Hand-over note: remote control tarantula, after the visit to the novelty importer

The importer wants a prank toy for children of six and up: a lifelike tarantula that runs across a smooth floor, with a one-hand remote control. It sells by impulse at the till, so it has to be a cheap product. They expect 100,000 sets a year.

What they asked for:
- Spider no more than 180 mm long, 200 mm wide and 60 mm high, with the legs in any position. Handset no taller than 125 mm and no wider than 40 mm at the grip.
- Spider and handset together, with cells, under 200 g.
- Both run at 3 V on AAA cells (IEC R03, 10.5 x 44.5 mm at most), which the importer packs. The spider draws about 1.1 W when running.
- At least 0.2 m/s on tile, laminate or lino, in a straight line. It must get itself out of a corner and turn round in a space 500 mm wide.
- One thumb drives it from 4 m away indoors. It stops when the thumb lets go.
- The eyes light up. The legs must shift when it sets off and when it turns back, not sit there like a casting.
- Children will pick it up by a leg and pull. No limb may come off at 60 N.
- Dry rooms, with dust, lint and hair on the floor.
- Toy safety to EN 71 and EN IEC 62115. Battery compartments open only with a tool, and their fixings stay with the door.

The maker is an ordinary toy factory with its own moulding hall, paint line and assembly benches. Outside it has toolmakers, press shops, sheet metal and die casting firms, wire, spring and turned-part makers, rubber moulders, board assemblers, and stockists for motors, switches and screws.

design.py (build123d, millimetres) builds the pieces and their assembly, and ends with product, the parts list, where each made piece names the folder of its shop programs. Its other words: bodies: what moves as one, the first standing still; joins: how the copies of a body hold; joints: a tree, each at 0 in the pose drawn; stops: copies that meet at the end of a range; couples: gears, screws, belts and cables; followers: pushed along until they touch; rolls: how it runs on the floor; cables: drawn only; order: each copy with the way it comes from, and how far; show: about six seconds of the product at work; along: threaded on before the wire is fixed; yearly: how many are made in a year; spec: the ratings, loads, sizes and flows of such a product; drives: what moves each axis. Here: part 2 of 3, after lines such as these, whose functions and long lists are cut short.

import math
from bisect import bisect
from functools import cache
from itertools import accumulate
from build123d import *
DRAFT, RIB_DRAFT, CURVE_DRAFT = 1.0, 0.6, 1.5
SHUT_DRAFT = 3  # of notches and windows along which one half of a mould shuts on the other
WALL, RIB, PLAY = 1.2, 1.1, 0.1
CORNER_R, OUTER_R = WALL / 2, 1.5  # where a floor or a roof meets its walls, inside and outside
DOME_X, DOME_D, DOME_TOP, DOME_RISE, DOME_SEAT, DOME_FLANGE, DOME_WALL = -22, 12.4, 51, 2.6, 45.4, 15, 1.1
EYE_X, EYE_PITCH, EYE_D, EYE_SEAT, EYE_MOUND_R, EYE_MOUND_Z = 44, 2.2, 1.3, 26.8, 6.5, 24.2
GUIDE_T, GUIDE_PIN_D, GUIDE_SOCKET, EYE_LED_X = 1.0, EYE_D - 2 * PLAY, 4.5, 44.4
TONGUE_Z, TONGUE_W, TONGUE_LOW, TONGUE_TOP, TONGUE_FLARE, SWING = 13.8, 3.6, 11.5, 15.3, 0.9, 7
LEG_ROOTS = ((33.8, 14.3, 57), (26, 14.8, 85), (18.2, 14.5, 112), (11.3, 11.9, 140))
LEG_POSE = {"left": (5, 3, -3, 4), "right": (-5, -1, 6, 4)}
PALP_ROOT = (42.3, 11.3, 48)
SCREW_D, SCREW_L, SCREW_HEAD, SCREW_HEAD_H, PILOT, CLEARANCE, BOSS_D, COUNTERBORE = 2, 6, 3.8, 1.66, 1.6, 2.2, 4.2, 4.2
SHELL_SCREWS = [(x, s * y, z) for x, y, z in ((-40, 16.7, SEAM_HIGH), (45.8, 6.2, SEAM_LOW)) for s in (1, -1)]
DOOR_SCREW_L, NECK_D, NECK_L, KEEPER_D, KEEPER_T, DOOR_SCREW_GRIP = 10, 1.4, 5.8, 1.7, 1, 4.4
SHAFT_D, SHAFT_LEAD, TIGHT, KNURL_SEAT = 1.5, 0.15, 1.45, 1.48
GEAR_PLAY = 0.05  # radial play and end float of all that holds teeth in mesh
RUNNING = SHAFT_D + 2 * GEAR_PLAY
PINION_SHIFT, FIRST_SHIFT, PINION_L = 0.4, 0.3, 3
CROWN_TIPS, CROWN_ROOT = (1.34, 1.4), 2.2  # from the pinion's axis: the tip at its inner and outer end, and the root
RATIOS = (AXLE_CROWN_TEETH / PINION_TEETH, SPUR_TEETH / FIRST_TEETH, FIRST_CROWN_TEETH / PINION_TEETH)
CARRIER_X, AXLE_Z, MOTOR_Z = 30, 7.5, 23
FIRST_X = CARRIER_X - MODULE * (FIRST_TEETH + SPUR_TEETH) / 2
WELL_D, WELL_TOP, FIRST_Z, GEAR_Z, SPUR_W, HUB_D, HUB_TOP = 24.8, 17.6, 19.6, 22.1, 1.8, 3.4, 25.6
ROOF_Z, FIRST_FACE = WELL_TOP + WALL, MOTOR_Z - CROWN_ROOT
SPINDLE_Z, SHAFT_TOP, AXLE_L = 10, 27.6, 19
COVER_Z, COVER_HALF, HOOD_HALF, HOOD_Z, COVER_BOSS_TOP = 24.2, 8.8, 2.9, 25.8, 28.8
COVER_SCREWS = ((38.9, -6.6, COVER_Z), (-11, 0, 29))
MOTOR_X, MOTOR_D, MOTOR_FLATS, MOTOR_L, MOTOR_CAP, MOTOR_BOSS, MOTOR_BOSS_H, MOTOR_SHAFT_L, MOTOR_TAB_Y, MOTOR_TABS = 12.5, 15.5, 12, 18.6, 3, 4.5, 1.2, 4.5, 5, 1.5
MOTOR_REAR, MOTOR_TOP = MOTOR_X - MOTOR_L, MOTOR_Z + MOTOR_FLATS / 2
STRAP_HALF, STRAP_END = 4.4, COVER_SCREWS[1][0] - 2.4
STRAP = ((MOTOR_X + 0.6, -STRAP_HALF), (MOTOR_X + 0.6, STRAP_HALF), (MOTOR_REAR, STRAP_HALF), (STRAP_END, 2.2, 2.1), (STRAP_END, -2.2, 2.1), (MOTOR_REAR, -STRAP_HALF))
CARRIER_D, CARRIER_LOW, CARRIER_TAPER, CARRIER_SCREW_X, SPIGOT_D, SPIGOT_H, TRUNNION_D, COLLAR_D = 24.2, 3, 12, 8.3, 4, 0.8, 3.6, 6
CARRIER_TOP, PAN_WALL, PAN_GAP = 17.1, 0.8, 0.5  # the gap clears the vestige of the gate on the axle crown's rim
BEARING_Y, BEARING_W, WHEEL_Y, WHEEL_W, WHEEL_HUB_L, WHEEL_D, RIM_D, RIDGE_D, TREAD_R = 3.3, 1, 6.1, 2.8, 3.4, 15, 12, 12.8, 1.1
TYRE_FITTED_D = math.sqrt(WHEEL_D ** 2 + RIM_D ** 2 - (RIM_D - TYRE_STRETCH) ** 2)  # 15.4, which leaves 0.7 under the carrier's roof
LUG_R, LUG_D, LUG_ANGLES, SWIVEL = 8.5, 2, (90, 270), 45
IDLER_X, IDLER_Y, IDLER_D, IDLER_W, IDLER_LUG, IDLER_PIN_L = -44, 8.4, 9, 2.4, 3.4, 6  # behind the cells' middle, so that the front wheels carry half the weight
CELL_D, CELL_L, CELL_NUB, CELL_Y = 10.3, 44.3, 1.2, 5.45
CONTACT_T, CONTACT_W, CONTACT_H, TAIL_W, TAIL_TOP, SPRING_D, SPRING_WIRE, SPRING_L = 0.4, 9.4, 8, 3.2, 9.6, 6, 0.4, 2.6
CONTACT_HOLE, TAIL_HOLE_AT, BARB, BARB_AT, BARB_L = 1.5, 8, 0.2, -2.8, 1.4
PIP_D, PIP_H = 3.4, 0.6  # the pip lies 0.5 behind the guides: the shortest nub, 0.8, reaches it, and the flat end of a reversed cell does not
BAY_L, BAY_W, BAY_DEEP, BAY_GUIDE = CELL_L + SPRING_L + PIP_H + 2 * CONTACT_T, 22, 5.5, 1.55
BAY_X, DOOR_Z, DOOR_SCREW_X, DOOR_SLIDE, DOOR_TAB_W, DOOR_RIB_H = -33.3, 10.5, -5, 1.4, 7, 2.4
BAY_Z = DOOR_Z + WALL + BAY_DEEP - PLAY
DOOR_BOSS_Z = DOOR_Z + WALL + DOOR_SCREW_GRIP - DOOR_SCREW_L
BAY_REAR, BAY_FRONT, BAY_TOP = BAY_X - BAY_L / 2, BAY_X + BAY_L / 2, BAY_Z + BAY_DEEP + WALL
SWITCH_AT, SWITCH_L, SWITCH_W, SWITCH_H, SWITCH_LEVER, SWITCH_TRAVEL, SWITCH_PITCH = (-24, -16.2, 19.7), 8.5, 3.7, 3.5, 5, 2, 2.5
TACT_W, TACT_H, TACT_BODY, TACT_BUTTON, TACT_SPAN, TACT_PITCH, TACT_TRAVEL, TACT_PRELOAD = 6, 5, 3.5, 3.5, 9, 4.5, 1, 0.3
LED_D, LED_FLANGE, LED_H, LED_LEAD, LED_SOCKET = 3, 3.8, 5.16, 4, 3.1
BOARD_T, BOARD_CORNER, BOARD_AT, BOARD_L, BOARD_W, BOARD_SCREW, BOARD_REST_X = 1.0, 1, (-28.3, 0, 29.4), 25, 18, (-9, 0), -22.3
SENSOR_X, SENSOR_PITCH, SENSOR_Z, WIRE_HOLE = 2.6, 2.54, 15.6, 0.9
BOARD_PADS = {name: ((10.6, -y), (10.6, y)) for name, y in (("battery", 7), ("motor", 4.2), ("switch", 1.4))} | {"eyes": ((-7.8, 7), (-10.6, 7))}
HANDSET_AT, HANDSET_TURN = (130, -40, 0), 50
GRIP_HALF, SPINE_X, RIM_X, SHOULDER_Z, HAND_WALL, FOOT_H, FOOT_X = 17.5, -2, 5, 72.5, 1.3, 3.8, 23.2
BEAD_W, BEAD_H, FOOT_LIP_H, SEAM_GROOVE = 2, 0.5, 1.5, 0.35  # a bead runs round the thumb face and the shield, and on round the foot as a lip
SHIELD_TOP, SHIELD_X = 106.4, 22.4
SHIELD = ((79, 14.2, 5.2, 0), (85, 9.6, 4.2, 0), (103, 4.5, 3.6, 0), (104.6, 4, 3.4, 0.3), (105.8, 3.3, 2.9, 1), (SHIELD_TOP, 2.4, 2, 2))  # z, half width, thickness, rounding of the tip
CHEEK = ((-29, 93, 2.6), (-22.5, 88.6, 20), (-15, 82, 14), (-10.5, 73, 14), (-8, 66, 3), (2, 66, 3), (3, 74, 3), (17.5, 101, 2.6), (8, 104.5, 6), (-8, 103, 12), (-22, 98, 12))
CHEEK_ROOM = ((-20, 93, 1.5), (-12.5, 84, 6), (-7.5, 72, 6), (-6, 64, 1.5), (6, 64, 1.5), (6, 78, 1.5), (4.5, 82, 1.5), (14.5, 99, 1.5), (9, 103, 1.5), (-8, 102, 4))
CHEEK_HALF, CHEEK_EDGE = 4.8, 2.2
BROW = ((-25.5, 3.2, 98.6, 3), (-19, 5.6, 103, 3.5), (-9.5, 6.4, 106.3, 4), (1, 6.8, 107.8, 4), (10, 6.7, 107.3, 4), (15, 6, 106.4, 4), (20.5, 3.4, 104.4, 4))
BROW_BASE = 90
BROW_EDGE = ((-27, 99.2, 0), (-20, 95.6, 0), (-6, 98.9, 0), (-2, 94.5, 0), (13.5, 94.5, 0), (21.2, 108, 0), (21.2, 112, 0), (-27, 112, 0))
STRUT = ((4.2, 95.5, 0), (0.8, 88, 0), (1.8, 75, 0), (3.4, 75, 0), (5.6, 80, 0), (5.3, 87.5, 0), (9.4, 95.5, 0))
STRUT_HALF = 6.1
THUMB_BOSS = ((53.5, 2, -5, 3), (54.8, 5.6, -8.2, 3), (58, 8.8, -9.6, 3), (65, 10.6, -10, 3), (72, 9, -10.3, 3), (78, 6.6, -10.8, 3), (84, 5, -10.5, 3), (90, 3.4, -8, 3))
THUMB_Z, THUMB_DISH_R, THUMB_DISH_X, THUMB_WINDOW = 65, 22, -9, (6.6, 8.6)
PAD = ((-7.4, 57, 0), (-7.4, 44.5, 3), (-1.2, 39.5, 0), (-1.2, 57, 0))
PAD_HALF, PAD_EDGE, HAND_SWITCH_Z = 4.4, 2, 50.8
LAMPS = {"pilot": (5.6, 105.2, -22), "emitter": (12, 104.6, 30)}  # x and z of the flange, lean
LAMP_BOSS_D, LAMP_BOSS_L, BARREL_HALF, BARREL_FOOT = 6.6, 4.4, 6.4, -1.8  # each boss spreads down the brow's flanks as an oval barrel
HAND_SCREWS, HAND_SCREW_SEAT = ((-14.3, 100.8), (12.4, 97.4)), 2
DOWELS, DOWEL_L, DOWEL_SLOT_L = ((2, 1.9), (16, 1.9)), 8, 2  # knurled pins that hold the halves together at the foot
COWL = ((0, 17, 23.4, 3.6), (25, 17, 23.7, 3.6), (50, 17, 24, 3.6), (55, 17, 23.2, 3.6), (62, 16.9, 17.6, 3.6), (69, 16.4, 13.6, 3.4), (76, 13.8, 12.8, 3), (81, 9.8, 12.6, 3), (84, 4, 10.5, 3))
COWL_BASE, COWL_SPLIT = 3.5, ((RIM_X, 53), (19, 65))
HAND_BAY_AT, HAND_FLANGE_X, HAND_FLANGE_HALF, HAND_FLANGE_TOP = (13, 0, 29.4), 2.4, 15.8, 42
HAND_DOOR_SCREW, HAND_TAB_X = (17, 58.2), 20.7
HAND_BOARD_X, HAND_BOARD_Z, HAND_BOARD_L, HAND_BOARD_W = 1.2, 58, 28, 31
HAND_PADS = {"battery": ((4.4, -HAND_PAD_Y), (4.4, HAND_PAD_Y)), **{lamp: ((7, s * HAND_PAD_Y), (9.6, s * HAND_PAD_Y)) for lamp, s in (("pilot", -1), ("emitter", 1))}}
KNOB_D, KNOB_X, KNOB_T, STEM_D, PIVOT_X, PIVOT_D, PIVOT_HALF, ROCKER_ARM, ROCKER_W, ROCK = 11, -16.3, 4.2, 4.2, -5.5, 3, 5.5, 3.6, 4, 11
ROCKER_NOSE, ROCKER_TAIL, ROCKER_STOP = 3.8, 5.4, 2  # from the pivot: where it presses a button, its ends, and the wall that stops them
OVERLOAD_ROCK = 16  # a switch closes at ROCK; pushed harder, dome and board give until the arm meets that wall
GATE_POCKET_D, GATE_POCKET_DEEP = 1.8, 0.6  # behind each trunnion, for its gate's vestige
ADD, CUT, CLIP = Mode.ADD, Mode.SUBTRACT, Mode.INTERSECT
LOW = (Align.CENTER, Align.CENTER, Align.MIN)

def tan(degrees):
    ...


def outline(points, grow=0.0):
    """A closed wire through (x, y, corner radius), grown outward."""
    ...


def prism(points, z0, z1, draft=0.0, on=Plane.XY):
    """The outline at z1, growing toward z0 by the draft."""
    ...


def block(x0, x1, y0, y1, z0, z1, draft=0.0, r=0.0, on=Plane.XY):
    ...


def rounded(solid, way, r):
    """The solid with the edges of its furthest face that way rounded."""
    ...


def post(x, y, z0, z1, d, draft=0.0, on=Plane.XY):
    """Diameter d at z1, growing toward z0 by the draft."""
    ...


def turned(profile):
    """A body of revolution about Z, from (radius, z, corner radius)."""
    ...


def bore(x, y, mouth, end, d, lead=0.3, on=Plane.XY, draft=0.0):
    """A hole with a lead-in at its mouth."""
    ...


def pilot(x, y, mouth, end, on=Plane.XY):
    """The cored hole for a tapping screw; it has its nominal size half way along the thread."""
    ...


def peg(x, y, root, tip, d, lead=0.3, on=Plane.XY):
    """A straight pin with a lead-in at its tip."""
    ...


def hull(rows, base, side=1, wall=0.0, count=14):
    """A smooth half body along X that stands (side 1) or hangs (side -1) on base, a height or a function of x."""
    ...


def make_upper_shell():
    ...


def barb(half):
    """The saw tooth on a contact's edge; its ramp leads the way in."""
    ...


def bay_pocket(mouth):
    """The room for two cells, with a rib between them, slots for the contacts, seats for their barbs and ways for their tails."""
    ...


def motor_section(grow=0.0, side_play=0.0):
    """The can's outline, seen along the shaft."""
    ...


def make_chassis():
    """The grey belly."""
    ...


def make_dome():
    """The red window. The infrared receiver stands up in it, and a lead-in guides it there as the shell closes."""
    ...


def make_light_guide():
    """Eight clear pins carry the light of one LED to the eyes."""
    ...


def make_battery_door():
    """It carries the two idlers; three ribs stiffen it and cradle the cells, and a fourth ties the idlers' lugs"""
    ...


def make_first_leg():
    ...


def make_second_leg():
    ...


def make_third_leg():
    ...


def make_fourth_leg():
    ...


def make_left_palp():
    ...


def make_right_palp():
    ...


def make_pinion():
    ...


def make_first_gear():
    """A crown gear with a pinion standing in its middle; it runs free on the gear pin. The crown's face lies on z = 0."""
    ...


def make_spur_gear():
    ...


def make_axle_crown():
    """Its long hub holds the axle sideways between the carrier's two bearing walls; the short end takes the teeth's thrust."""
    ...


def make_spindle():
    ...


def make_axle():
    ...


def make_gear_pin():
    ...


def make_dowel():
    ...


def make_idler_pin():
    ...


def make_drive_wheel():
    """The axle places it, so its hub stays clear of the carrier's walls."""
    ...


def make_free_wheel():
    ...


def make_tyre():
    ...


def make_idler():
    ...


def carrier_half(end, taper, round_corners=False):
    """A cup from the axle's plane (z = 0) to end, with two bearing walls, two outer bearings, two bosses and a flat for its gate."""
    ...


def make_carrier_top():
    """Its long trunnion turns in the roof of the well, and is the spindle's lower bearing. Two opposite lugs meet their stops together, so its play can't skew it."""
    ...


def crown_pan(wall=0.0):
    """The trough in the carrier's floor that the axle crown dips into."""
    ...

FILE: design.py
def wheel_slots():
    """They clear the fitted tyres by 0.6."""
    low = CARRIER_LOW - AXLE_Z
    half = math.sqrt((TYRE_FITTED_D / 2 + 0.6) ** 2 - (low + WALL) ** 2)
    return [block(-half, half, s * (BEARING_Y + BEARING_W + GEAR_PLAY), s * (WHEEL_Y + WHEEL_HUB_L / 2 + GEAR_PLAY), low, low + WALL, r=1) for s in (1, -1)]


def make_carrier_bottom():
    """It shuts the gears in; only the wheels pass through it."""
    low = CARRIER_LOW - AXLE_Z
    with BuildPart() as carrier:
        add([carrier_half(low, DRAFT), crown_pan(PAN_WALL)])
        for x in (CARRIER_SCREW_X, -CARRIER_SCREW_X):
            add(peg(x, 0, 0, SPIGOT_H, SPIGOT_D, 0.1))
            add([post(x, 0, low, -WALL, COUNTERBORE, DRAFT), post(x, 0, low, SPIGOT_H, CLEARANCE)], mode=CUT)
        add([*wheel_slots(), crown_pan()], mode=CUT)
    return carrier.part


def cover_outline(grow):
    rear, side, half = MOTOR_X + PLAY / 2 + WALL - grow, 6.3 + grow, COVER_HALF + grow
    return ((rear, -side, 0.5 + grow), (CARRIER_X - 4, -half, 9), (CARRIER_X + half, -half, half - 0.1), (CARRIER_X + half, half, half - 0.1), (CARRIER_X - 4, half, 9), (rear, side, 0.5 + grow))


def hood_outline(rear, grow):
    front, half = CARRIER_X + HOOD_HALF + grow, HOOD_HALF + grow
    return (rear, -half, 0.3), (front, -half, half - 0.1), (front, half, half - 0.1), (rear, half, 0.3)


def skirt_gap():
    """The gap in the cover's skirt that the chassis's screw boss fills."""
    x, y, _ = COVER_SCREWS[0]
    return Location((x, y, 0), math.degrees(math.atan2(y, x - CARRIER_X))) * block(-3.5, 3, -BOSS_D / 2, BOSS_D / 2, ROOF_Z, COVER_Z, SHUT_DRAFT)


def under_strap():
    """The room under the motor strap, which widens downward."""
    return prism(STRAP, ROOF_Z, MOTOR_TOP, SHUT_DRAFT)


def make_gear_cover():
    """It roofs the gears, carries the tops of both shafts in its hood and holds the motor down by a strap."""
    top, wall_x = COVER_Z + WALL, MOTOR_X + PLAY / 2
    front_x, front_y, _ = COVER_SCREWS[0]
    with BuildPart() as cover:
        add(prism(cover_outline(RIB), ROOF_Z + PLAY, top, RIB_DRAFT))
        add(prism(hood_outline(wall_x + 0.5, RIB), COVER_Z, HOOD_Z + RIB, DRAFT))
        add(block(wall_x + 0.1, wall_x + WALL, -STRAP_HALF, STRAP_HALF, COVER_Z, MOTOR_TOP + WALL, RIB_DRAFT))
        add(prism(STRAP, MOTOR_TOP, MOTOR_TOP + WALL))
        add(prism(((MOTOR_X - 1, ROOF_Z), (wall_x + PLAY + tan(RIB_DRAFT) * (MOTOR_TOP - ROOF_Z), ROOF_Z), (wall_x + PLAY, MOTOR_TOP), (MOTOR_X - 1, MOTOR_TOP)), -COVER_HALF, COVER_HALF, on=Plane.XZ) & under_strap(), mode=CUT)
        add(post(front_x, front_y, COVER_Z, top, BOSS_D + 0.8))
        add([post(x, 0, HOOD_Z, COVER_BOSS_TOP, 3.8, DRAFT) for x in (CARRIER_X, FIRST_X)])
        add(prism(cover_outline(0), ROOF_Z, COVER_Z, RIB_DRAFT), mode=CUT)
        add(block(MOTOR_X - 1, wall_x + WALL + 0.2, -MOTOR_BOSS / 2 - PLAY, MOTOR_BOSS / 2 + PLAY, ROOF_Z, HOOD_Z, RIB_DRAFT), mode=CUT)
        add(prism(hood_outline(wall_x + WALL + PLAY, 0), COVER_Z - 1, HOOD_Z, DRAFT), mode=CUT)
        add(skirt_gap(), mode=CUT)
        add([bore(x, 0, HOOD_Z, SHAFT_TOP + 2 * PLAY, RUNNING, 0.2) for x in (CARRIER_X, FIRST_X)], mode=CUT)
        add([post(x, y, z, z + WALL, CLEARANCE) for x, y, z in COVER_SCREWS], mode=CUT)
    return cover.part


# ---------------------------------------------------------------- contacts and boards

def contact_outline(half, tail):
    """A plate with a barb on each edge and a lead-in at its upper corners; a terminal has a solder tail."""
    h, t = CONTACT_H / 2, TAIL_W / 2
    side = [(half, -h, 0.4), *barb(half), (half, h, 1), *([(t, h, 0.3), (t, TAIL_TOP, 0.8)] if tail else [])]
    return [*side, *((-x, y, r) for x, y, r in reversed(side))]


def pip(x, base):
    """An emboss that meets a cell's nub or centres a spring; base is the face that it rises from."""
    return post(x, 0, base, base + PIP_H, PIP_D, 45)


def make_link_contact():
    with BuildPart() as link:
        add(prism(contact_outline(CELL_Y + CONTACT_W / 2, False), 0, CONTACT_T))
        add([pip(x, CONTACT_T) for x in (CELL_Y, -CELL_Y)])
        add([pip(x, 0) for x in (CELL_Y, -CELL_Y)], mode=CUT)
        add(post(0, 0, 0, CONTACT_T, CONTACT_HOLE), mode=CUT)  # for the die's pilot
    return link.part


def make_terminal_contact():
    with BuildPart() as terminal:
        add([prism(contact_outline(CONTACT_W / 2, True), 0, CONTACT_T), pip(0, CONTACT_T)])
        add([pip(0, 0), post(0, TAIL_HOLE_AT, 0, CONTACT_T, CONTACT_HOLE)], mode=CUT)
    return terminal.part


def make_cell_spring():
    with BuildPart() as spring:
        Cylinder(SPRING_D / 2, SPRING_L, align=LOW)
        Cylinder(SPRING_D / 2 - SPRING_WIRE, SPRING_L, align=LOW, mode=CUT)
    return spring.part


def bare_board(length, width, holes):
    with BuildPart() as board:
        with BuildSketch():
            RectangleRounded(length, width, BOARD_CORNER)
            for x, y, d in holes:
                with Locations((x, y)):
                    Circle(d / 2, mode=CUT)
        extrude(amount=BOARD_T)
    return board.part


def make_receiver_board():
    wires = [(*pad, WIRE_HOLE) for pair in BOARD_PADS.values() for pad in pair]
    return bare_board(BOARD_L, BOARD_W, [(*BOARD_SCREW, CLEARANCE), *wires, *((SENSOR_X, k * SENSOR_PITCH, WIRE_HOLE) for k in (-1, 0, 1))])


def make_handset_board():
    wires = [(*pad, WIRE_HOLE) for pair in HAND_PADS.values() for pad in pair]
    return bare_board(HAND_BOARD_L, HAND_BOARD_W, [*wires, *((HAND_SWITCH_Z - HAND_BOARD_Z + k * SWITCH_PITCH, 0, WIRE_HOLE) for k in (-1, 0, 1))])


# ---------------------------------------------------------------- handset

SIDE = Plane.XZ  # the halves part here; its normal points into the right half
UPRIGHT = Location(Plane((0, 0, 0), x_dir=(0, 0, 1), z_dir=(-1, 0, 0)))  # a half body that runs up the grip and stands toward the thumb
FACING = Location(Plane((0, 0, 0), x_dir=(0, 0, 1), z_dir=(1, 0, 0)))  # the same toward the fingers
HAND_BAY = Pos(HAND_BAY_AT) * UPRIGHT


def lamp_place(name):
    x, z, lean = LAMPS[name]
    return Pos(x, 0, z) * Rot(Y=lean)


def thumb_boss(wall=0.0):
    return UPRIGHT * hull(tuple((z, half, -x, n) for z, half, x, n in THUMB_BOSS), -1.5 - 2 * wall, 1, wall, 20)


def cowl(wall=0.0):
    return FACING * hull(COWL, COWL_BASE - wall / 2, 1, wall, 36)


def behind_rim(gap=0.0):
    """All that lies on the thumb's side of the grey rim and the shield."""
    return prism(((RIM_X + gap, -10), (RIM_X + gap, SHOULDER_Z), (SHIELD_X + gap, SHIELD_TOP), (-40, SHIELD_TOP), (-40, -10)), -30, 30, on=SIDE)


def tray():
    """The thumb face and its rim, which lean forward above the shoulder and narrow into the shield."""
    def section(z, rear, front, half, ridge):
        bead = min(BEAD_W, (front - rear) * 0.45)
        step, flank = rear + ridge + bead, BEAD_H - half
        return Pos(Z=z) * outline(((rear, 0), (rear + ridge, -half, bead / 2), (step, -half, bead / 4), (step + bead / 6, flank), (front - ridge / 4, flank, bead / 6), (front, 0)))
    lean = (SHIELD_X - RIM_X) / (SHIELD_TOP - SHOULDER_Z)
    fronts = [RIM_X + lean * (z - SHOULDER_Z) - back for z, _, _, back in SHIELD]
    shield = [section(z, front - thick, front, half, 0.2 + half / 40) for front, (z, half, thick, _) in zip(fronts, SHIELD)]
    return Solid.make_loft([*(section(z, SPINE_X, RIM_X, GRIP_HALF, 0.8) for z in (0, SHOULDER_Z)), *shield], ruled=True)


def foot():
    """The plate under the black grip, with a lip round its lower edge."""
    side = BEAD_H + PLAY - GRIP_HALF
    plan = ((0.2, 0), (0.2, side), (FOOT_X - 0.4, side + 0.2, 9), (FOOT_X, 0))
    return Solid.make_loft([Pos(Z=z) * outline(plan, grow) for z, grow in ((0, BEAD_H), (FOOT_LIP_H, BEAD_H), (FOOT_LIP_H + 0.3, 0), (FOOT_H, 0))], ruled=True)


def lamp_boss(name, edge):
    """A round boss whose top is rounded by edge, on an oval barrel."""
    r = LAMP_BOSS_D / 2
    rings = ((BARREL_FOOT, r - 0.3, BARREL_HALF), (LAMP_BOSS_L - edge - 1, r - 0.05, BARREL_HALF - 1.5), (LAMP_BOSS_L - edge, r - 0.3, r + 0.6))
    barrel = Solid.make_loft([Wire([Edge.make_ellipse(wide, deep, Plane((0, 0, z), (0, 1, 0), (0, 0, 1)))]) for z, deep, wide in rings], ruled=True)
    return [lamp_place(name) * shape for shape in (turned(((0, -1), (r, -1), (r, LAMP_BOSS_L, edge), (0, LAMP_BOSS_L))), barrel)]


def handset_openings():
    """Seats for the two lamps, windows for thumb control and switch, the slot for the door's tab, and the groove down the seam."""
    seat = turned(((0, -LED_LEAD - 0.5), (1.7, -LED_LEAD - 0.5), (1.7, -PLAY), (LED_FLANGE / 2 + PLAY, -PLAY), (LED_FLANGE / 2 + PLAY, 1 + PLAY), (LED_SOCKET / 2, 1 + PLAY), (LED_SOCKET / 2, 8), (0, 9)))
    return [*(lamp_place(name) * seat for name in LAMPS),
            block(-THUMB_WINDOW[0] / 2, THUMB_WINDOW[0] / 2, THUMB_Z - THUMB_WINDOW[1] / 2, THUMB_Z + THUMB_WINDOW[1] / 2, -12, PIVOT_X - 1, r=THUMB_WINDOW[0] / 2 - PLAY, on=Plane.YZ),
            block(-1.3, 1.3, HAND_SWITCH_Z - 3.2, HAND_SWITCH_Z + 3.2, -9, -5, r=1.2, on=Plane.YZ),
            block(HAND_TAB_X - 0.3, HAND_TAB_X + RIB + PLAY, FOOT_H - 2, FOOT_H + 1, -1, DOOR_TAB_W / 2 + 0.2, SHUT_DRAFT, on=SIDE),
            prism(((SPINE_X + SEAM_GROOVE, 0), (SPINE_X - SEAM_GROOVE, -2 * SEAM_GROOVE), (SPINE_X - 3 * SEAM_GROOVE, 0), (SPINE_X - SEAM_GROOVE, 2 * SEAM_GROOVE)), -1, PAD[2][1])]


def handset_rooms():
    """The grip's room, open toward the fingers, and the room in the head."""
    deep = HAND_FLANGE_HALF - 1.8

    def section(depth):
        rear, low = SPINE_X + HAND_WALL + 0.6 - tan(2) * (deep - depth), FOOT_H - 0.2 - tan(RIB_DRAFT) * (deep - depth)
        front, top = (edge + tan(SHUT_DRAFT) * (deep - depth) for edge in (RIM_X + PLAY, HAND_BOARD_Z + HAND_BOARD_L / 2 + PLAY))
        return SIDE.offset(depth) * outline(((rear, low), (front, low), (front, top), (rear, top)))
    return [Solid.make_loft([section(-1), section(deep)], ruled=True), prism(CHEEK_ROOM, -1, CHEEK_HALF - HAND_WALL, SHUT_DRAFT, SIDE)]


def dowel_hole(x, z):
    return bore(x, z, 0, DOWEL_L / 2 + PLAY, KNURL_SEAT, 0.2, SIDE)


def dowel_slot(x, z):
    """Its flanks grip the knurl; its length takes up the scatter between the two dowels."""
    sides = (x - DOWEL_SLOT_L / 2, x + DOWEL_SLOT_L / 2, z - KNURL_SEAT / 2, z + KNURL_SEAT / 2)
    return [block(*sides, 0, deep, lead, 0.7, SIDE) for deep, lead in ((DOWEL_L / 2 + PLAY, 0), (0.2, 45))]


@cache
def handset_half():
    """The right half before its screw and dowel holes."""
    board_low, board_top = HAND_BOARD_Z - HAND_BOARD_L / 2, HAND_BOARD_Z + HAND_BOARD_L / 2
    cheek = prism(CHEEK, -1, CHEEK_HALF, 2, SIDE)
    cheek = cheek.fillet(CHEEK_EDGE, cheek.faces().sort_by(Axis.Y)[0].edges())
    pad = prism(PAD, -1, PAD_HALF, 3, SIDE)
    pad = pad.fillet(PAD_EDGE, [e for e in pad.faces().sort_by(Axis.Y)[0].edges() if e.center().X < -3 and e.center().Z < 56])
    slope, stop_x = tan(RIB_DRAFT) * 30, PIVOT_X - ROCKER_STOP + tan(RIB_DRAFT) * (12 - ROCKER_W / 2)
    with BuildPart() as brow:
        add(hull(BROW, BROW_BASE))
        add(prism(BROW_EDGE, -1, 8, DRAFT, SIDE), mode=CLIP)
    with BuildPart() as boss:
        add(thumb_boss())
        add(post(THUMB_DISH_X - THUMB_DISH_R, THUMB_Z, 14, -1, 2 * THUMB_DISH_R, 2, SIDE), mode=CUT)  # the thumb's dish is hollow along the grip only
    with BuildPart() as half:
        add([tray(), cheek, pad, boss.part, brow.part, prism(STRUT, -1, STRUT_HALF, 3, SIDE)])
        add(foot())
        for name, edge in zip(LAMPS, (0.6, 1.4)):
            add(lamp_boss(name, edge))
        add([block(-40, 40, 0, 30, -5, 120), prism(((0, 0), (-30, slope), (-30, -1), (0, -1)), -5, 30, on=Plane.YZ),
             prism(((0, FOOT_H), (-30, FOOT_H - slope), (-30, FOOT_H + 0.01), (0, FOOT_H + 0.01)), RIM_X + 0.01, 30, on=Plane.YZ)], mode=CUT)
        add([*handset_rooms(), thumb_boss(HAND_WALL + 0.7) & block(stop_x, 0.4, 50, 80, -1, 12, RIB_DRAFT, on=SIDE), block(PAD[0][0] + HAND_WALL, 1, 45.5, 59, -1, PAD_HALF - HAND_WALL, DRAFT, on=SIDE)], mode=CUT)
        add([block(HAND_FLANGE_X - PLAY, HAND_FLANGE_X + WALL + PLAY, FOOT_H + 0.15, HAND_FLANGE_TOP + PLAY, 0, HAND_FLANGE_HALF + PLAY, on=SIDE),
             block(HAND_BOARD_X - BOARD_T - 2 * PLAY, HAND_BOARD_X, board_low - PLAY, board_top + PLAY, 0, HAND_BOARD_W / 2 + PLAY, on=SIDE)], mode=CUT)  # grooves for battery box and board
        add(post(PIVOT_X, THUMB_Z, 7.6, TACT_W / 2 + 0.5, PIVOT_D + 2, DRAFT, SIDE))
        add([post(x, z, CHEEK_HALF - 0.5, 0, COUNTERBORE + 1.4, DRAFT, SIDE) for x, z in HAND_SCREWS])
        add([lamp_place(name) * post(0, 0, -1, 2, LAMP_BOSS_D - 0.4) & block(-40, 40, -10, 0, 90, 120) for name in LAMPS])
        add(bore(PIVOT_X, THUMB_Z, TACT_W / 2 + 0.5, PIVOT_HALF + 2 * PLAY, PIVOT_D + PLAY, 0.2, SIDE), mode=CUT)
        add(post(PIVOT_X, THUMB_Z, PIVOT_HALF, PIVOT_HALF + 2 * PLAY + GATE_POCKET_DEEP, GATE_POCKET_D, DRAFT, SIDE), mode=CUT)
        add(handset_openings(), mode=CUT)
    return half.part


def make_handset_right_half():
    with BuildPart() as half:
        add(handset_half())
        add([post(x, z, 9, HAND_SCREW_SEAT, COUNTERBORE - 0.2, DRAFT, SIDE) for x, z in HAND_SCREWS], mode=CUT)
        add([post(x, z, 0, 3, CLEARANCE, on=SIDE) for x, z in HAND_SCREWS], mode=CUT)
        add([dowel_hole(*DOWELS[0]), *dowel_slot(*DOWELS[1])], mode=CUT)
    return half.part

def make_handset_left_half():
    blank = handset_half().mirror(SIDE)
    with BuildPart() as half:
        add(blank)
        add([pilot(x, z, 0, HAND_SCREW_SEAT - SCREW_L - 0.5, SIDE) for x, z in HAND_SCREWS], mode=CUT)
        add([dowel_hole(x, z).mirror(SIDE) for x, z in DOWELS], mode=CUT)
    return half.part


def cowl_side(side, gap=0.0):
    """All that lies above (1) or below (-1) the slanted seam between the battery box and its door."""
    (x0, z0), (x1, z1) = COWL_SPLIT
    rise = (z1 - z0) / (x1 - x0)
    return prism(((-5, z0 + gap - (x0 + 5) * rise), (35, z0 + gap + (35 - x0) * rise), (35, 55 + side * 70), (-5, 55 + side * 70)), -30, 30, on=SIDE)


def under_bay():
    """The room for the board's parts between the bay's floor and the thumb face."""
    floor, top = HAND_BAY_AT[0] - BAY_DEEP - WALL, HAND_BAY_AT[2] + BAY_L / 2 + WALL
    return block(-GRIP_HALF + 3, GRIP_HALF - 3, HAND_FLANGE_TOP, top + 2, HAND_FLANGE_X - 1, floor, SHUT_DRAFT, on=Plane.YZ)


def make_battery_box():
    """The black shoulder. The bay under the door, and its flange, which lies in grooves of both halves"""
    axis, _, middle = HAND_BAY_AT
    low, top, half = middle - BAY_L / 2 - WALL, middle + BAY_L / 2 + WALL, BAY_W / 2 + WALL
    screw_x, screw_z = HAND_DOOR_SCREW
    floor, seat, tip = axis - BAY_DEEP - WALL, screw_x - KEEPER_T, screw_x - DOOR_SCREW_L
    with BuildPart() as bay:
        add(block(-half, half, low, top, HAND_FLANGE_X, axis + 4.2, RIB_DRAFT, 1, Plane.YZ))
        add(block(-HAND_FLANGE_HALF, HAND_FLANGE_HALF, low, HAND_FLANGE_TOP, HAND_FLANGE_X, HAND_FLANGE_X + WALL, on=Plane.YZ))
        add(rounded(block(-BAY_W / 2, BAY_W / 2, low + WALL, top + 1, HAND_FLANGE_X - 1, floor, DRAFT, on=Plane.YZ), (1, 0, 0), CORNER_R), mode=CUT)
        add(block(1 - half, half - 1, top - 0.5, top + 0.9, floor, floor + WALL, on=Plane.YZ))  # joins bay and shoulder
        add([post(0, screw_z, root, end, BOSS_D, DRAFT, Plane.YZ) - cowl_side(side, 0.8) for root, end, side in ((floor, seat, 1), (seat, tip - 1.5, -1))])
    with BuildPart() as box:
        add(cowl())
        add([cowl(HAND_WALL) - cowl_side(-1, 1.6), behind_rim(PLAY / 2), cowl_side(-1)], mode=CUT)
        add(bay.part)
        add([under_bay(), HAND_BAY * bay_pocket(-BAY_DEEP)], mode=CUT)
        add([post(0, screw_z, seat, tip + DOOR_SCREW_GRIP, CLEARANCE, RIB_DRAFT, Plane.YZ), pilot(0, screw_z, tip + DOOR_SCREW_GRIP, tip - 0.5, Plane.YZ)], mode=CUT)
    return box.part


def below_door():
    """All that lies under the door's lower edge, which has draft."""
    edge = FOOT_H + 0.15
    return prism(((0, edge + 30 * tan(RIB_DRAFT)), (30, edge), (30, -20), (0, -20)), -30, 30, on=SIDE)


def make_handset_door():
    axis, _, middle = HAND_BAY_AT
    screw_x, screw_z = HAND_DOOR_SCREW
    with BuildPart() as fittings:
        add(post(0, screw_z, 26, screw_x - KEEPER_T, COUNTERBORE + 2, DRAFT, Plane.YZ))
        add([block(-8, 8, z - RIB / 2, z + RIB / 2, 26, axis + CELL_D / 2 + 0.2, DRAFT, on=Plane.YZ) for z in (middle - 12, middle + 12)])  # hold the cells in
        add(cowl(HAND_WALL / 2), mode=CLIP)
    with BuildPart() as door:
        add(cowl())
        add([cowl(HAND_WALL), behind_rim(PLAY / 2), cowl_side(1, -0.2)], mode=CUT)
        add([fittings.part, block(-DOOR_TAB_W / 2 - 0.4, DOOR_TAB_W / 2 + 0.4, 0, FOOT_H + 2.5, HAND_TAB_X, FOOT_X - 0.3, on=Plane.YZ)])
        add(below_door(), mode=CUT)
        add(block(-DOOR_TAB_W / 2, DOOR_TAB_W / 2, FOOT_H - 1.5, FOOT_H + 1, HAND_TAB_X, HAND_TAB_X + RIB, on=Plane.YZ))  # tab
        add([post(0, screw_z, 26, screw_x, COUNTERBORE, DRAFT, Plane.YZ), bore(0, screw_z, screw_x, 10, KEEPER_D, 0.15, Plane.YZ)], mode=CUT)
    return door.part


def make_thumb_control():
    """A round knob on a stem. It rocks on two trunnions, and its cross arm presses one tactile switch or the other; both bear on it and centre it.
    The back of the arm's far end lands flat on the housing 0.3 after the switch has closed, and takes any overload"""
    crown, r = PIVOT_X - KNOB_X, KNOB_D / 2
    touch = HAND_BOARD_X - BOARD_T - TACT_H + TACT_PRELOAD - PIVOT_X
    with BuildPart() as control:
        with BuildSketch(Plane.XY):
            with BuildLine():
                stem = Polyline((-crown, 0), (0, 0), (0, STEM_D / 2), (KNOB_T - crown, STEM_D / 2), (KNOB_T - crown - 0.3, r - 1))
                edge = ThreePointArc(stem @ 1, (KNOB_T - crown - 1.3, r), (KNOB_T - crown - 2.3, r - 0.6))
                TangentArc((-crown, 0), edge @ 1, tangent=(0, 1))
            make_face()
        revolve(axis=Axis.X)
        root, tail = (z * tan(OVERLOAD_ROCK) - ROCKER_STOP / math.cos(math.radians(OVERLOAD_ROCK)) for z in (1.6, ROCKER_TAIL))
        side = [(touch - 0.4, 1, 0), (touch, ROCKER_NOSE - 0.7, 0), (touch, ROCKER_NOSE, 1), (tail + 1.1, ROCKER_TAIL, 0.4), (tail, ROCKER_TAIL, 0.3), (root, 1.6, 0)]
        add(prism([*side, *((x, -z, r) for x, z, r in reversed(side))], -ROCKER_W / 2, ROCKER_W / 2, on=SIDE))
        add([peg(0, 0, 0, s * PIVOT_HALF, PIVOT_D, on=SIDE) for s in (1, -1)])
    return control.part


# ---------------------------------------------------------------- bought parts

def tapping_screw(shank):
    """A pan head with a cross recess, on a shank of (radius, z) from the tip up."""
    with BuildPart() as screw:
        add(turned((*shank, (SCREW_HEAD / 2, 0), (SCREW_HEAD / 2, SCREW_HEAD_H, 0.7), (0, SCREW_HEAD_H))))
        with Locations((0, 0, SCREW_HEAD_H)):
            Box(2, 0.5, 2, mode=CUT)
            Box(0.5, 2, 2, mode=CUT)
    return screw.part


def make_screw():
    return tapping_screw(((0, -SCREW_L), (0.2, -SCREW_L), (SCREW_D / 2, 1.6 - SCREW_L), (SCREW_D / 2, 0)))


def make_door_screw():
    """Captive: it has no thread on its neck."""
    r, neck = SCREW_D / 2, NECK_D / 2
    return tapping_screw(((0, -DOOR_SCREW_L), (neck, -DOOR_SCREW_L), (r, 0.5 - DOOR_SCREW_L), (r, -NECK_L), (neck, -NECK_L), (neck, 0)))


def make_cell():
    r, shoulder = CELL_D / 2, CELL_L - CELL_NUB
    with BuildPart() as cell:
        add(turned(((0, 0), (r, 0, 0.45), (r, shoulder, 0.45), (1.85, shoulder), (1.85, CELL_L), (0, CELL_L))))
    return cell.part


def make_motor():
    """Flat-sided can; its front lies on z = 0, the flats face +Y and -Y."""
    with BuildPart() as motor:
        extrude(motor_section(), MOTOR_L - MOTOR_CAP, dir=(0, 0, -1))
        fillet(motor.faces().sort_by(Axis.Z)[-1].edges(), 0.6)
        extrude(Pos(Z=MOTOR_CAP - MOTOR_L) * motor_section(-0.2), MOTOR_CAP, dir=(0, 0, -1))
        add([post(0, 0, 0, MOTOR_BOSS_H, MOTOR_BOSS), post(0, 0, -MOTOR_L, -MOTOR_L - MOTOR_BOSS_H, MOTOR_BOSS)])
        add([block(s * MOTOR_TAB_Y - 0.15, s * MOTOR_TAB_Y + 0.15, -0.8, 0.8, -MOTOR_L, -MOTOR_L - MOTOR_TABS) for s in (1, -1)])
        add(post(0, 0, -2.6, MOTOR_BOSS_H, SHAFT_D + 0.04), mode=CUT)
    return motor.part


def make_motor_shaft():
    with BuildPart() as rotor:
        add(peg(0, 0, -2.5, MOTOR_SHAFT_L, SHAFT_D, 0.15))
    return rotor.part


def make_switch_body():
    with BuildPart() as body:
        Box(SWITCH_L - 0.4, SWITCH_W - 0.4, SWITCH_H, align=LOW)
        with Locations((0, 0, 0.8)):
            Box(SWITCH_L, SWITCH_W, SWITCH_H - 0.8, align=LOW)
        with Locations((0, 0, SWITCH_H)):
            Box(2.2 + SWITCH_TRAVEL, 1.7, 2, mode=CUT)
        with Locations(*((k * SWITCH_PITCH, 0, -1.2) for k in (-1, 0, 1))):
            Box(0.6, 0.4, 4)
    return body.part


def make_switch_lever():
    with BuildPart() as lever:
        with Locations((-SWITCH_TRAVEL / 2, 0, SWITCH_H - 0.95)):
            Box(2, 1.5, SWITCH_LEVER + 0.95, align=LOW)
    return lever.part


def make_tact_body():
    with BuildPart() as body:
        Box(TACT_W, TACT_W, TACT_BODY, align=LOW)
        with GridLocations(TACT_PITCH, 0, 2, 1):
            Box(0.7, TACT_SPAN, 0.3, align=LOW)
        with Locations((0, 0, TACT_BODY)):
            Cylinder(TACT_BUTTON / 2 + PLAY, 2 * (TACT_TRAVEL + 0.5), mode=CUT)
    return body.part


def make_tact_button():
    with BuildPart() as button:
        add(peg(0, 0, TACT_BODY - 0.5 - TACT_PRELOAD, TACT_H - TACT_PRELOAD, TACT_BUTTON))
    return button.part


def make_led():
    with BuildPart() as led:
        add(turned(((0, 0), (LED_FLANGE / 2, 0), (LED_FLANGE / 2, 1), (LED_D / 2, 1), (LED_D / 2, LED_H, LED_D / 2 - 0.15), (0, LED_H))))
        add([block(s * 1.0, s * 1.5, -0.25, 0.25, 0, -LED_LEAD) for s in (1, -1)])
    return led.part


def make_sensor():
    """38 kHz receiver on long leads, bent so that its lens looks up and stands above the shell's rim."""
    with BuildPart() as sensor:
        add(block(0.9, 7.85, -2.5, 2.5, SENSOR_Z - 1.2, SENSOR_Z + 1.6))
        add(Pos(4.8, 0, SENSOR_Z + 1.6) * Solid.make_sphere(2, angle1=0))
        lead = ((-0.2, -2.5), (0.2, -2.5), (0.2, SENSOR_Z - 0.2), (2, SENSOR_Z - 0.2), (2, SENSOR_Z + 0.2), (-0.2, SENSOR_Z + 0.2, 0.5))
        add([prism(lead, k * SENSOR_PITCH - 0.25, k * SENSOR_PITCH + 0.25, on=Plane.XZ) for k in (-1, 0, 1)])
    return sensor.part


# ---------------------------------------------------------------- places

def along(origin, axis, x_dir=None):
    return Location(Plane(origin, x_dir=x_dir, z_dir=axis))


def leg_place(number, side):
    x, y, angle = LEG_ROOTS[number]
    s = 1 if side == "left" else -1
    return Location((x, s * y, 0), s * (angle + LEG_POSE[side][number]))


HANDSET = Location(HANDSET_AT, HANDSET_TURN)
BAYS = (Pos(BAY_X, 0, BAY_Z), HANDSET * HAND_BAY)
HAND_BOARD = HANDSET * Pos(HAND_BOARD_X - BOARD_T, 0, HAND_BOARD_Z) * FACING
HAND_FRONT = HANDSET * Pos(HAND_BOARD_X - BOARD_T, 0, 0) * UPRIGHT  # the board's side toward the thumb; X runs up the grip
SWITCHES = (Pos(SWITCH_AT) * Rot(X=180), HAND_FRONT * Pos(HAND_SWITCH_Z, 0) * Rot(Z=180))
TACTS = [HAND_FRONT * Pos(THUMB_Z + s * ROCKER_ARM, 0) for s in (1, -1)]
MOTOR = along((MOTOR_X, 0, MOTOR_Z), (1, 0, 0), (0, 1, 0))
EYE_LED = Pos(EYE_LED_X, 0, EYE_SEAT - GUIDE_T - GUIDE_SOCKET - 1) * Rot(Z=90)
CELL_END = BAY_L / 2 - CONTACT_T
SCREWS = [*(Pos(x, y, z - WALL) * Rot(X=180) for x, y, z in SHELL_SCREWS), *(Pos(x, y, z + WALL) for x, y, z in COVER_SCREWS),
          Pos(BOARD_AT) * Pos(*BOARD_SCREW, BOARD_T), *(Pos(CARRIER_X + s * CARRIER_SCREW_X, 0, AXLE_Z - WALL) * Rot(X=180) for s in (1, -1)),
          *(HANDSET * along((x, -HAND_SCREW_SEAT, z), (0, -1, 0)) for x, z in HAND_SCREWS)]
DOOR_SCREWS = (Pos(DOOR_SCREW_X, 0, DOOR_BOSS_Z) * Rot(X=180), HANDSET * along((HAND_DOOR_SCREW[0], 0, HAND_DOOR_SCREW[1]), (1, 0, 0)))

if __name__ == "__main__":
    first_leg, second_leg, third_leg, fourth_leg = make_first_leg(), make_second_leg(), make_third_leg(), make_fourth_leg()
    pinion, tyre, idler, idler_pin, screw, cell, led = make_pinion(), make_tyre(), make_idler(), make_idler_pin(), make_screw(), make_cell(), make_led()
    link, terminal, spring, dowel, door_screw = make_link_contact(), make_terminal_contact(), make_cell_spring(), make_dowel(), make_door_screw()
    switch_body, switch_lever, tact_body, tact_button = make_switch_body(), make_switch_lever(), make_tact_body(), make_tact_button()
    assembly = Compound(children=[
        Location() * make_chassis(),  # Chassis-1
        Location() * make_upper_shell(),  # Upper shell-1
        Pos(DOME_X, 0, DOME_SEAT) * make_dome(),  # Dome-1
        Pos(EYE_X, 0, EYE_SEAT) * make_light_guide(),  # Light guide-1
        EYE_LED * led,  # Eye LED-1
        *[leg_place(0, side) * first_leg for side in LEG_POSE],  # First leg
        *[leg_place(1, side) * second_leg for side in LEG_POSE],  # Second leg
        *[leg_place(2, side) * third_leg for side in LEG_POSE],  # Third leg
        *[leg_place(3, side) * fourth_leg for side in LEG_POSE],  # Fourth leg
        Pos(PALP_ROOT[0], PALP_ROOT[1]) * make_left_palp(),  # Left palp-1
        Pos(PALP_ROOT[0], -PALP_ROOT[1]) * make_right_palp(),  # Right palp-1
        MOTOR * make_motor(),  # Motor-1
        MOTOR * make_motor_shaft(),  # Motor shaft-1
        MOTOR * Pos(Z=MOTOR_SHAFT_L - PINION_L) * pinion,  # Pinion-1
        Pos(FIRST_X, 0, WELL_TOP) * make_gear_pin(),  # Gear pin-1
        Pos(FIRST_X, 0, FIRST_FACE) * make_first_gear(),  # First gear-1
        Pos(CARRIER_X, 0, GEAR_Z) * make_spur_gear(),  # Spur gear-1
        Pos(CARRIER_X, 0, SPINDLE_Z) * make_spindle(),  # Spindle-1
        Pos(CARRIER_X, 0, SPINDLE_Z) * pinion,  # Pinion-2
        Location() * make_gear_cover(),  # Gear cover-1
        Pos(CARRIER_X, 0, AXLE_Z) * make_carrier_top(),  # Carrier top-1
        Pos(CARRIER_X, 0, AXLE_Z) * make_carrier_bottom(),  # Carrier bottom-1
        along((CARRIER_X, -AXLE_L / 2, AXLE_Z), (0, 1, 0)) * make_axle(),  # Axle-1
        along((CARRIER_X, -CROWN_ROOT, AXLE_Z), (0, 1, 0), (0, 0, 1)) * make_axle_crown(),  # Axle crown-1
        along((CARRIER_X, -WHEEL_Y, AXLE_Z), (0, 1, 0)) * make_drive_wheel(),  # Drive wheel-1
        along((CARRIER_X, WHEEL_Y, AXLE_Z), (0, 1, 0)) * make_free_wheel(),  # Free wheel-1
        *[along((CARRIER_X, s * WHEEL_Y, AXLE_Z), (0, 1, 0)) * tyre for s in (-1, 1)],  # Tyre
        Location() * make_battery_door(),  # Battery door-1
        *[along((IDLER_X, s * IDLER_Y, IDLER_D / 2), (0, s, 0)) * idler for s in (1, -1)],  # Idler
        *[along((IDLER_X, s * (IDLER_Y + IDLER_W / 2 + PLAY), IDLER_D / 2), (0, s, 0)) * idler_pin for s in (1, -1)],  # Idler pin
        Pos(BOARD_AT) * make_receiver_board(),  # Receiver board-1
        Pos(BOARD_AT) * Pos(SENSOR_X, 0, BOARD_T) * make_sensor(),  # Infrared receiver-1
        *[bay * along((-BAY_L / 2, 0, 0), (1, 0, 0), (0, 1, 0)) * link for bay in BAYS],  # Link contact
        *[bay * along((BAY_L / 2, s * CELL_Y, 0), (-1, 0, 0), (0, -1, 0)) * terminal for bay in BAYS for s in (-1, 1)],  # Terminal contact
        *[bay * along((s * CELL_END, s * CELL_Y, 0), (-s, 0, 0)) * spring for bay in BAYS for s in (-1, 1)],  # Cell spring
        *[bay * along((s * (CELL_END - SPRING_L), s * CELL_Y, 0), (-s, 0, 0)) * cell for bay in BAYS for s in (-1, 1)],  # Cell
        *[at * switch_body for at in SWITCHES],  # Slide switch
        *[at * switch_lever for at in SWITCHES],  # Switch lever
        HANDSET * make_handset_left_half(),  # Handset left half-1
        HANDSET * make_handset_right_half(),  # Handset right half-1
        *[HANDSET * along((x, -DOWEL_L / 2, z), (0, 1, 0)) * dowel for x, z in DOWELS],  # Dowel
        HANDSET * make_battery_box(),  # Battery box-1
        HANDSET * make_handset_door(),  # Handset door-1
        HANDSET * Pos(PIVOT_X, 0, THUMB_Z) * make_thumb_control(),  # Thumb control-1
        HAND_BOARD * make_handset_board(),  # Handset board-1
        *[at * tact_body for at in TACTS],  # Tactile switch
        *[at * tact_button for at in TACTS],  # Tactile button
        HANDSET * lamp_place("pilot") * Rot(Z=90) * led,  # Pilot LED-1
        HANDSET * lamp_place("emitter") * Rot(Z=90) * led,  # Infrared emitter-1
        *[at * screw for at in SCREWS],  # Screw
        *[at * door_screw for at in DOOR_SCREWS],  # Door screw
    ])

BROWN, GREY, BLACK, WHITE = "#6b2d14 matt paint", "#a9aca8 plastic", "#161616 plastic", "#f0eee4 plastic"


def made(name, material, finish, **more):
    return {name: {"folder": name.lower().replace(" ", "_"), "material": material, "finish": finish, **more}}


def spot(at, x=0.0, y=0.0, z=0.0):
    return [round(v, 2) for v in (at * Pos(x, y, z)).position]


def way(at, x=0.0, y=0.0, z=0.0):
    return [round(v, 5) for v in (at * Pos(x, y, z)).position - at.position]


def hinge(name, at, axis, on="chassis", **more):
    return {"name": name, "type": "hinge", "on": on, "moves": name, "at": at, "axis": axis, **more}


def slide(name, at, axis, travel, on, pressed=0, **more):
    return {"name": name, "type": "slide", "on": on, "moves": name, "at": at, "axis": axis, "range": [-pressed, travel - pressed], **more}


def put(copies, side=None, travel=15, **more):
    return {"put": copies.split(", "), **({"from": side, "travel": travel} if side else {}), **more}


def group(name, *steps):
    return {"group": name, "steps": list(steps)}


def wire(colour, at, *stations):
    """A thin-walled 28 AWG lead through (x, y, z, direction), soldered at both ends."""
    return {"d": 0.7, "finish": colour + " plastic", "through": [["chassis" if at is BODY else "handset", spot(at, x, y, z), way(at, *heading)] for x, y, z, heading in stations]}


def fill_bay(n, bay):
    """The steps that push the three contacts into a bay."""
    mouth, forward, rearward = way(bay, z=-1), way(bay, x=1), way(bay, x=-1)
    return [group(f"link {n}", put(f"Link contact-{n}"), put(f"Cell spring-{2 * n - 1}", forward)), put(f"@link {n}", mouth, 20),
            group(f"minus {n}", put(f"Terminal contact-{2 * n}"), put(f"Cell spring-{2 * n}", rearward)), put(f"@minus {n}", mouth, 25),
            put(f"Terminal contact-{2 * n - 1}", mouth, 25)]


UP, DOWN, AHEAD, ASTERN, LEFT, RIGHT = [0, 0, 1], [0, 0, -1], [1, 0, 0], [-1, 0, 0], [0, 1, 0], [0, -1, 0]
TO_THUMB, TO_FINGERS, TO_RIGHT = way(HANDSET, x=-1), way(HANDSET, x=1), way(HANDSET, y=-1)
LEGS = {f"{side} {word.lower()} leg": (f"{word} leg-{k + 1}", number, side) for number, word in enumerate(("First", "Second", "Third", "Fourth")) for k, side in enumerate(LEG_POSE)}
BODY, PAD_X, PAD_Z, TAIL_X, TAIL_Z = Location(), BOARD_AT[0] + BOARD_PADS["motor"][0][0], BOARD_AT[2] + BOARD_T, BAY_FRONT - CONTACT_T, BAY_Z + TAIL_HOLE_AT
SWITCH_PIN_Z, HAND_TAIL = SWITCH_AT[2] + 3.2, (HAND_BAY_AT[0] - TAIL_HOLE_AT, HAND_BAY_AT[2] + CELL_END)

HANDSET_COPIES = ["Handset left half-1", "Handset right half-1", "Dowel-1", "Dowel-2", "Battery box-1", "Handset door-1", "Handset board-1", "Slide switch-2", "Tactile switch-1", "Tactile switch-2",
                  "Pilot LED-1", "Infrared emitter-1", "Link contact-2", "Terminal contact-3", "Terminal contact-4", "Cell spring-3", "Cell spring-4", "Cell-3", "Cell-4", "Screw-10", "Screw-11", "Door screw-2"]


def leg_range(number, side):
    return [-SWING - LEG_POSE[side][number], SWING - LEG_POSE[side][number]]


def run(start, end):
    """A run between two angles of the drive. In the first 20 mm the floor drags each leg to its trailing stop, and the carrier swings to its own."""
    ahead, sign = end > start, math.copysign(1, end - start)
    trailing = {name: leg_range(number, side)[ahead] for name, (_, number, side) in LEGS.items()}
    return [{"move": {"thumb control": sign * ROCK}, "seconds": 0.3},
            {"move": {"drive": start + sign * 150, "carrier": 0 if ahead else -SWIVEL, **trailing}, "seconds": 0.4, "steady": True},
            {"move": {"drive": end}, "seconds": round(abs(end - start) / 1000, 1), "steady": True}]


MOTOR_NAME = "small brushed DC motor 030, 3 V, 11000 rpm, with a knurled 1.5 mm shaft and 100 nF across its terminals"
SWITCH_NAME = "slide switch SPDT, 0.5 A, 8.5 x 3.7, 2 mm travel, lever 5"
TACT_NAME = "surface-mount push button with a rubber dome, 6 x 6 x 5, 3.5 N, 1 mm travel"

product = {
    "name": "Remote control tarantula",
    "yearly": 100000,
    "pieces": {
        **made("Chassis", "ABS", "#8c8f8c plastic"),
        **made("Upper shell", "ABS", BROWN),
        **made("Dome", "PC", "#b0141e plastic"),
        **made("Light guide", "PC", "clear"),
        # Legs and palps are a firm thermoplastic rubber, Shore D 45: they bend away under a knock, and a pull of 70 N puts 5 MPa on tongue and pegs.
        # They are brown right through, and flamed so that the coat holds; the flaming has no step
        **made("First leg", "TPE", BROWN),
        **made("Second leg", "TPE", BROWN),
        **made("Third leg", "TPE", BROWN),
        **made("Fourth leg", "TPE", BROWN),
        **made("Left palp", "TPE", BROWN),
        **made("Right palp", "TPE", BROWN),
        **made("Pinion", "PA6", WHITE),
        **made("First gear", "acetal (POM)", WHITE),
        **made("Spur gear", "PA6", WHITE),
        **made("Axle crown", "acetal (POM)", WHITE),
        **made("Gear pin", "cold-heading steel C10C", "nickel"),
        **made("Spindle", "cold-heading steel C10C", "nickel"),
        **made("Axle", "cold-heading steel C10C", "nickel"),
        **made("Idler pin", "cold-heading steel C10C", "nickel"),
        **made("Gear cover", "acetal (POM)", "#8c8f8c plastic"),
        **made("Carrier top", "acetal (POM)", "#55585a plastic"),
        **made("Carrier bottom", "acetal (POM)", "#55585a plastic"),
        **made("Drive wheel", "ABS", "#8c8f8c plastic"),
        **made("Free wheel", "acetal (POM)", "#8c8f8c plastic"),
        **made("Tyre", "rubber NR", "black rubber"),
        **made("Battery door", "ABS", "#8c8f8c plastic"),
        **made("Idler", "acetal (POM)", "#55585a plastic"),
        # The contacts are rigid plates; the coil springs give the pressure
        **made("Link contact", "steel DC01", "nickel"),
        **made("Terminal contact", "steel DC01", "nickel"),
        **made("Cell spring", "spring steel", "nickel"),
        **made("Receiver board", "FR4", "green plastic"),
        **made("Handset board", "FR4", "green plastic"),
        **made("Handset left half", "ABS", GREY),
        **made("Handset right half", "ABS", GREY),
        **made("Dowel", "cold-heading steel C10C", "nickel"),
        **made("Battery box", "ABS", BLACK),
        **made("Handset door", "ABS", BLACK),
        **made("Thumb control", "ABS", GREY),
        "Motor": {"bought": MOTOR_NAME, "material": "steel", "finish": "zinc steel", "grams": 11},
        "Motor shaft": {"bought": MOTOR_NAME, "material": "steel", "finish": "steel", "grams": 0.11},
        "Slide switch": {"bought": SWITCH_NAME, "material": "zinc steel", "finish": "zinc steel", "grams": 0.24},
        "Switch lever": {"bought": SWITCH_NAME, "material": "pom", "finish": GREY, "grams": 0.04},
        "Tactile switch": {"bought": TACT_NAME, "material": "pa6", "finish": "black plastic", "grams": 0.25},
        "Tactile button": {"bought": TACT_NAME, "material": "pom", "finish": "grey plastic", "grams": 0.03},
        "Infrared receiver": {"bought": "infrared receiver module TSOP38238, 38 kHz, 2 to 5.5 V", "material": "epoxy", "finish": "black plastic", "grams": 0.3},
        "Eye LED": {"bought": "LED 3", "finish": "#ff5a1e plastic"},
        "Pilot LED": {"bought": "LED 3", "finish": "#701014 plastic"},
        "Infrared emitter": {"bought": "LED 3", "finish": "clear"},  # a 940 nm diode in the package of a 3 mm lamp
        "Cell": {"bought": "CELL AAA"},
        "Screw": {"bought": "TAPPING 2x6"},
        "Door screw": {"bought": "captive pan-head tapping screw 2 x 10 for battery doors, neck 1.4 x 5.8, cross recess", "material": "steel", "finish": "zinc steel", "grams": 0.28,
                       "threads": [{"male": True, "d": SCREW_D, "pitch": -0.7, "from": [0, 0, -NECK_L], "to": [0, 0, -DOOR_SCREW_L]}]},
    },
    "bodies": {
        "chassis": ["Chassis-1"],
        "carrier": ["Carrier top-1", "Carrier bottom-1", "Screw-8", "Screw-9"],
        "drive": ["Axle-1", "Axle crown-1", "Drive wheel-1", "Tyre-1"],
        "free wheel": ["Free wheel-1", "Tyre-2"],
        "spindle": ["Spindle-1", "Pinion-2", "Spur gear-1"],
        "first gear": ["First gear-1"],
        "rotor": ["Motor shaft-1", "Pinion-1"],
        "left idler": ["Idler-1"],
        "right idler": ["Idler-2"],
        **{name: [copy] for name, (copy, _, _) in LEGS.items()},
        "power switch": ["Switch lever-1"],
        "handset": HANDSET_COPIES,
        "handset switch": ["Switch lever-2"],
        "thumb control": ["Thumb control-1"],
        "forward button": ["Tactile button-1"],
        "reverse button": ["Tactile button-2"],
    },
    "joins": [
        ["Dome-1", "Upper shell-1", "glue"], ["Light guide-1", "Upper shell-1", "glue"], ["Eye LED-1", "Light guide-1", "glue"],
        ["Pinion-1", "Motor shaft-1", "press"], ["Pinion-2", "Spindle-1", "press"], ["Spur gear-1", "Spindle-1", "press"], ["Gear pin-1", "Chassis-1", "press"],
        ["Axle crown-1", "Axle-1", "press"], ["Drive wheel-1", "Axle-1", "press"], ["Tyre-1", "Drive wheel-1", "press"], ["Tyre-2", "Free wheel-1", "press"],
        ["Idler pin-1", "Battery door-1", "press"], ["Idler pin-2", "Battery door-1", "press"],
        *([copy, "Chassis-1", "press"] for copy in ("Link contact-1", "Terminal contact-1", "Terminal contact-2")),
        *([copy, "Battery box-1", "press"] for copy in ("Link contact-2", "Terminal contact-3", "Terminal contact-4")),
        *([f"Cell spring-{k + 1}", plate, "solder"] for k, plate in enumerate(("Link contact-1", "Terminal contact-2", "Link contact-2", "Terminal contact-4"))),
        ["Infrared receiver-1", "Receiver board-1", "solder"], *([copy, "Handset board-1", "solder"] for copy in ("Slide switch-2", "Tactile switch-1", "Tactile switch-2")),
        *([dowel, half, "press"] for dowel in ("Dowel-1", "Dowel-2") for half in ("Handset left half-1", "Handset right half-1")),
    ],
    "joints": [
        # Going forward, the gears' reaction and the pull of the one driven wheel hold the carrier straight; in reverse they swing it to its other stop
        hinge("carrier", [CARRIER_X, 0, WELL_TOP], UP, range=[-SWIVEL, 0], holds_by="load"),
        hinge("drive", [CARRIER_X, 0, AXLE_Z], LEFT, "carrier"),
        hinge("free wheel", [CARRIER_X, WHEEL_Y, AXLE_Z], LEFT, "carrier"),
        # The spindle's angle counts from the carrier, which bears it. A swing of the carrier turns first gear and rotor too, which the couples leave out
        hinge("spindle", [CARRIER_X, 0, ROOF_Z], UP, "carrier"),
        hinge("first gear", [FIRST_X, 0, GEAR_Z], UP),
        hinge("rotor", [MOTOR_X, 0, MOTOR_Z], AHEAD),
        hinge("left idler", [IDLER_X, IDLER_Y, IDLER_D / 2], LEFT),
        hinge("right idler", [IDLER_X, -IDLER_Y, IDLER_D / 2], LEFT),
        *(hinge(name, spot(leg_place(number, side), z=TONGUE_Z), UP if side == "left" else DOWN, range=leg_range(number, side), holds_by="load") for name, (_, number, side) in LEGS.items()),
        slide("handset", spot(HANDSET), UP, 30, "chassis", loose=True),
        *(slide(name, spot(at, z=SWITCH_H / 2), way(at, x=1), SWITCH_TRAVEL, on) for name, at, on in zip(("power switch", "handset switch"), SWITCHES, ("chassis", "handset"))),
        # The two buttons' rubber domes push the thumb control back to the middle
        hinge("thumb control", spot(HANDSET, PIVOT_X, 0, THUMB_Z), way(HANDSET, y=1), "handset", range=[-ROCK, ROCK], holds_by="hand"),
        *(slide(name, spot(at, z=TACT_H), TO_FINGERS, TACT_TRAVEL, "handset", TACT_PRELOAD) for name, at in zip(("forward button", "reverse button"), TACTS)),
    ],
    "stops": [
        *({"joint": "carrier", "at": end, "between": ["Carrier top-1", "Chassis-1"]} for end in (-SWIVEL, 0)),
        *({"joint": "thumb control", "at": end, "between": ["Thumb control-1", button]} for end, button in ((-ROCK, "Tactile button-2"), (ROCK, "Tactile button-1"))),
        *({"joint": name, "at": end, "between": [copy, "Chassis-1"]} for name, (copy, number, side) in LEGS.items() for end in leg_range(number, side)),
    ],
    "couples": [
        {"follows": "spindle", "drive": "drive", "ratio": RATIOS[0], "between": ["Pinion-2", "Axle crown-1"]},
        {"follows": "first gear", "drive": "spindle", "ratio": -RATIOS[1], "between": ["First gear-1", "Spur gear-1"]},
        {"follows": "rotor", "drive": "first gear", "ratio": -RATIOS[2], "between": ["Pinion-1", "First gear-1"]},
    ],
    "followers": [{"joint": name, "between": [f"Tactile button-{k + 1}", "Thumb control-1"], "toward": -1} for k, name in enumerate(("forward button", "reverse button"))],
    # 0.5 mN m at 9,000 rpm and 1.8 mN m stalled, through 27 to 1 at 65%: 330 rpm and 0.27 m/s
    "drives": [{"joint": "drive", "by": ["Motor-1", "Motor shaft-1"], "rated": 0.0088, "peak": 0.03, "speed": 2000}],
    # It rolls straight only going forward; with the carrier swung it backs along an arc of about 75 mm radius
    "rolls": {"along": AHEAD, "wheels": [["drive", "Tyre-1"], ["free wheel", "Tyre-2"], ["left idler", "Idler-1"], ["right idler", "Idler-2"]], "driven_by": "drive"},
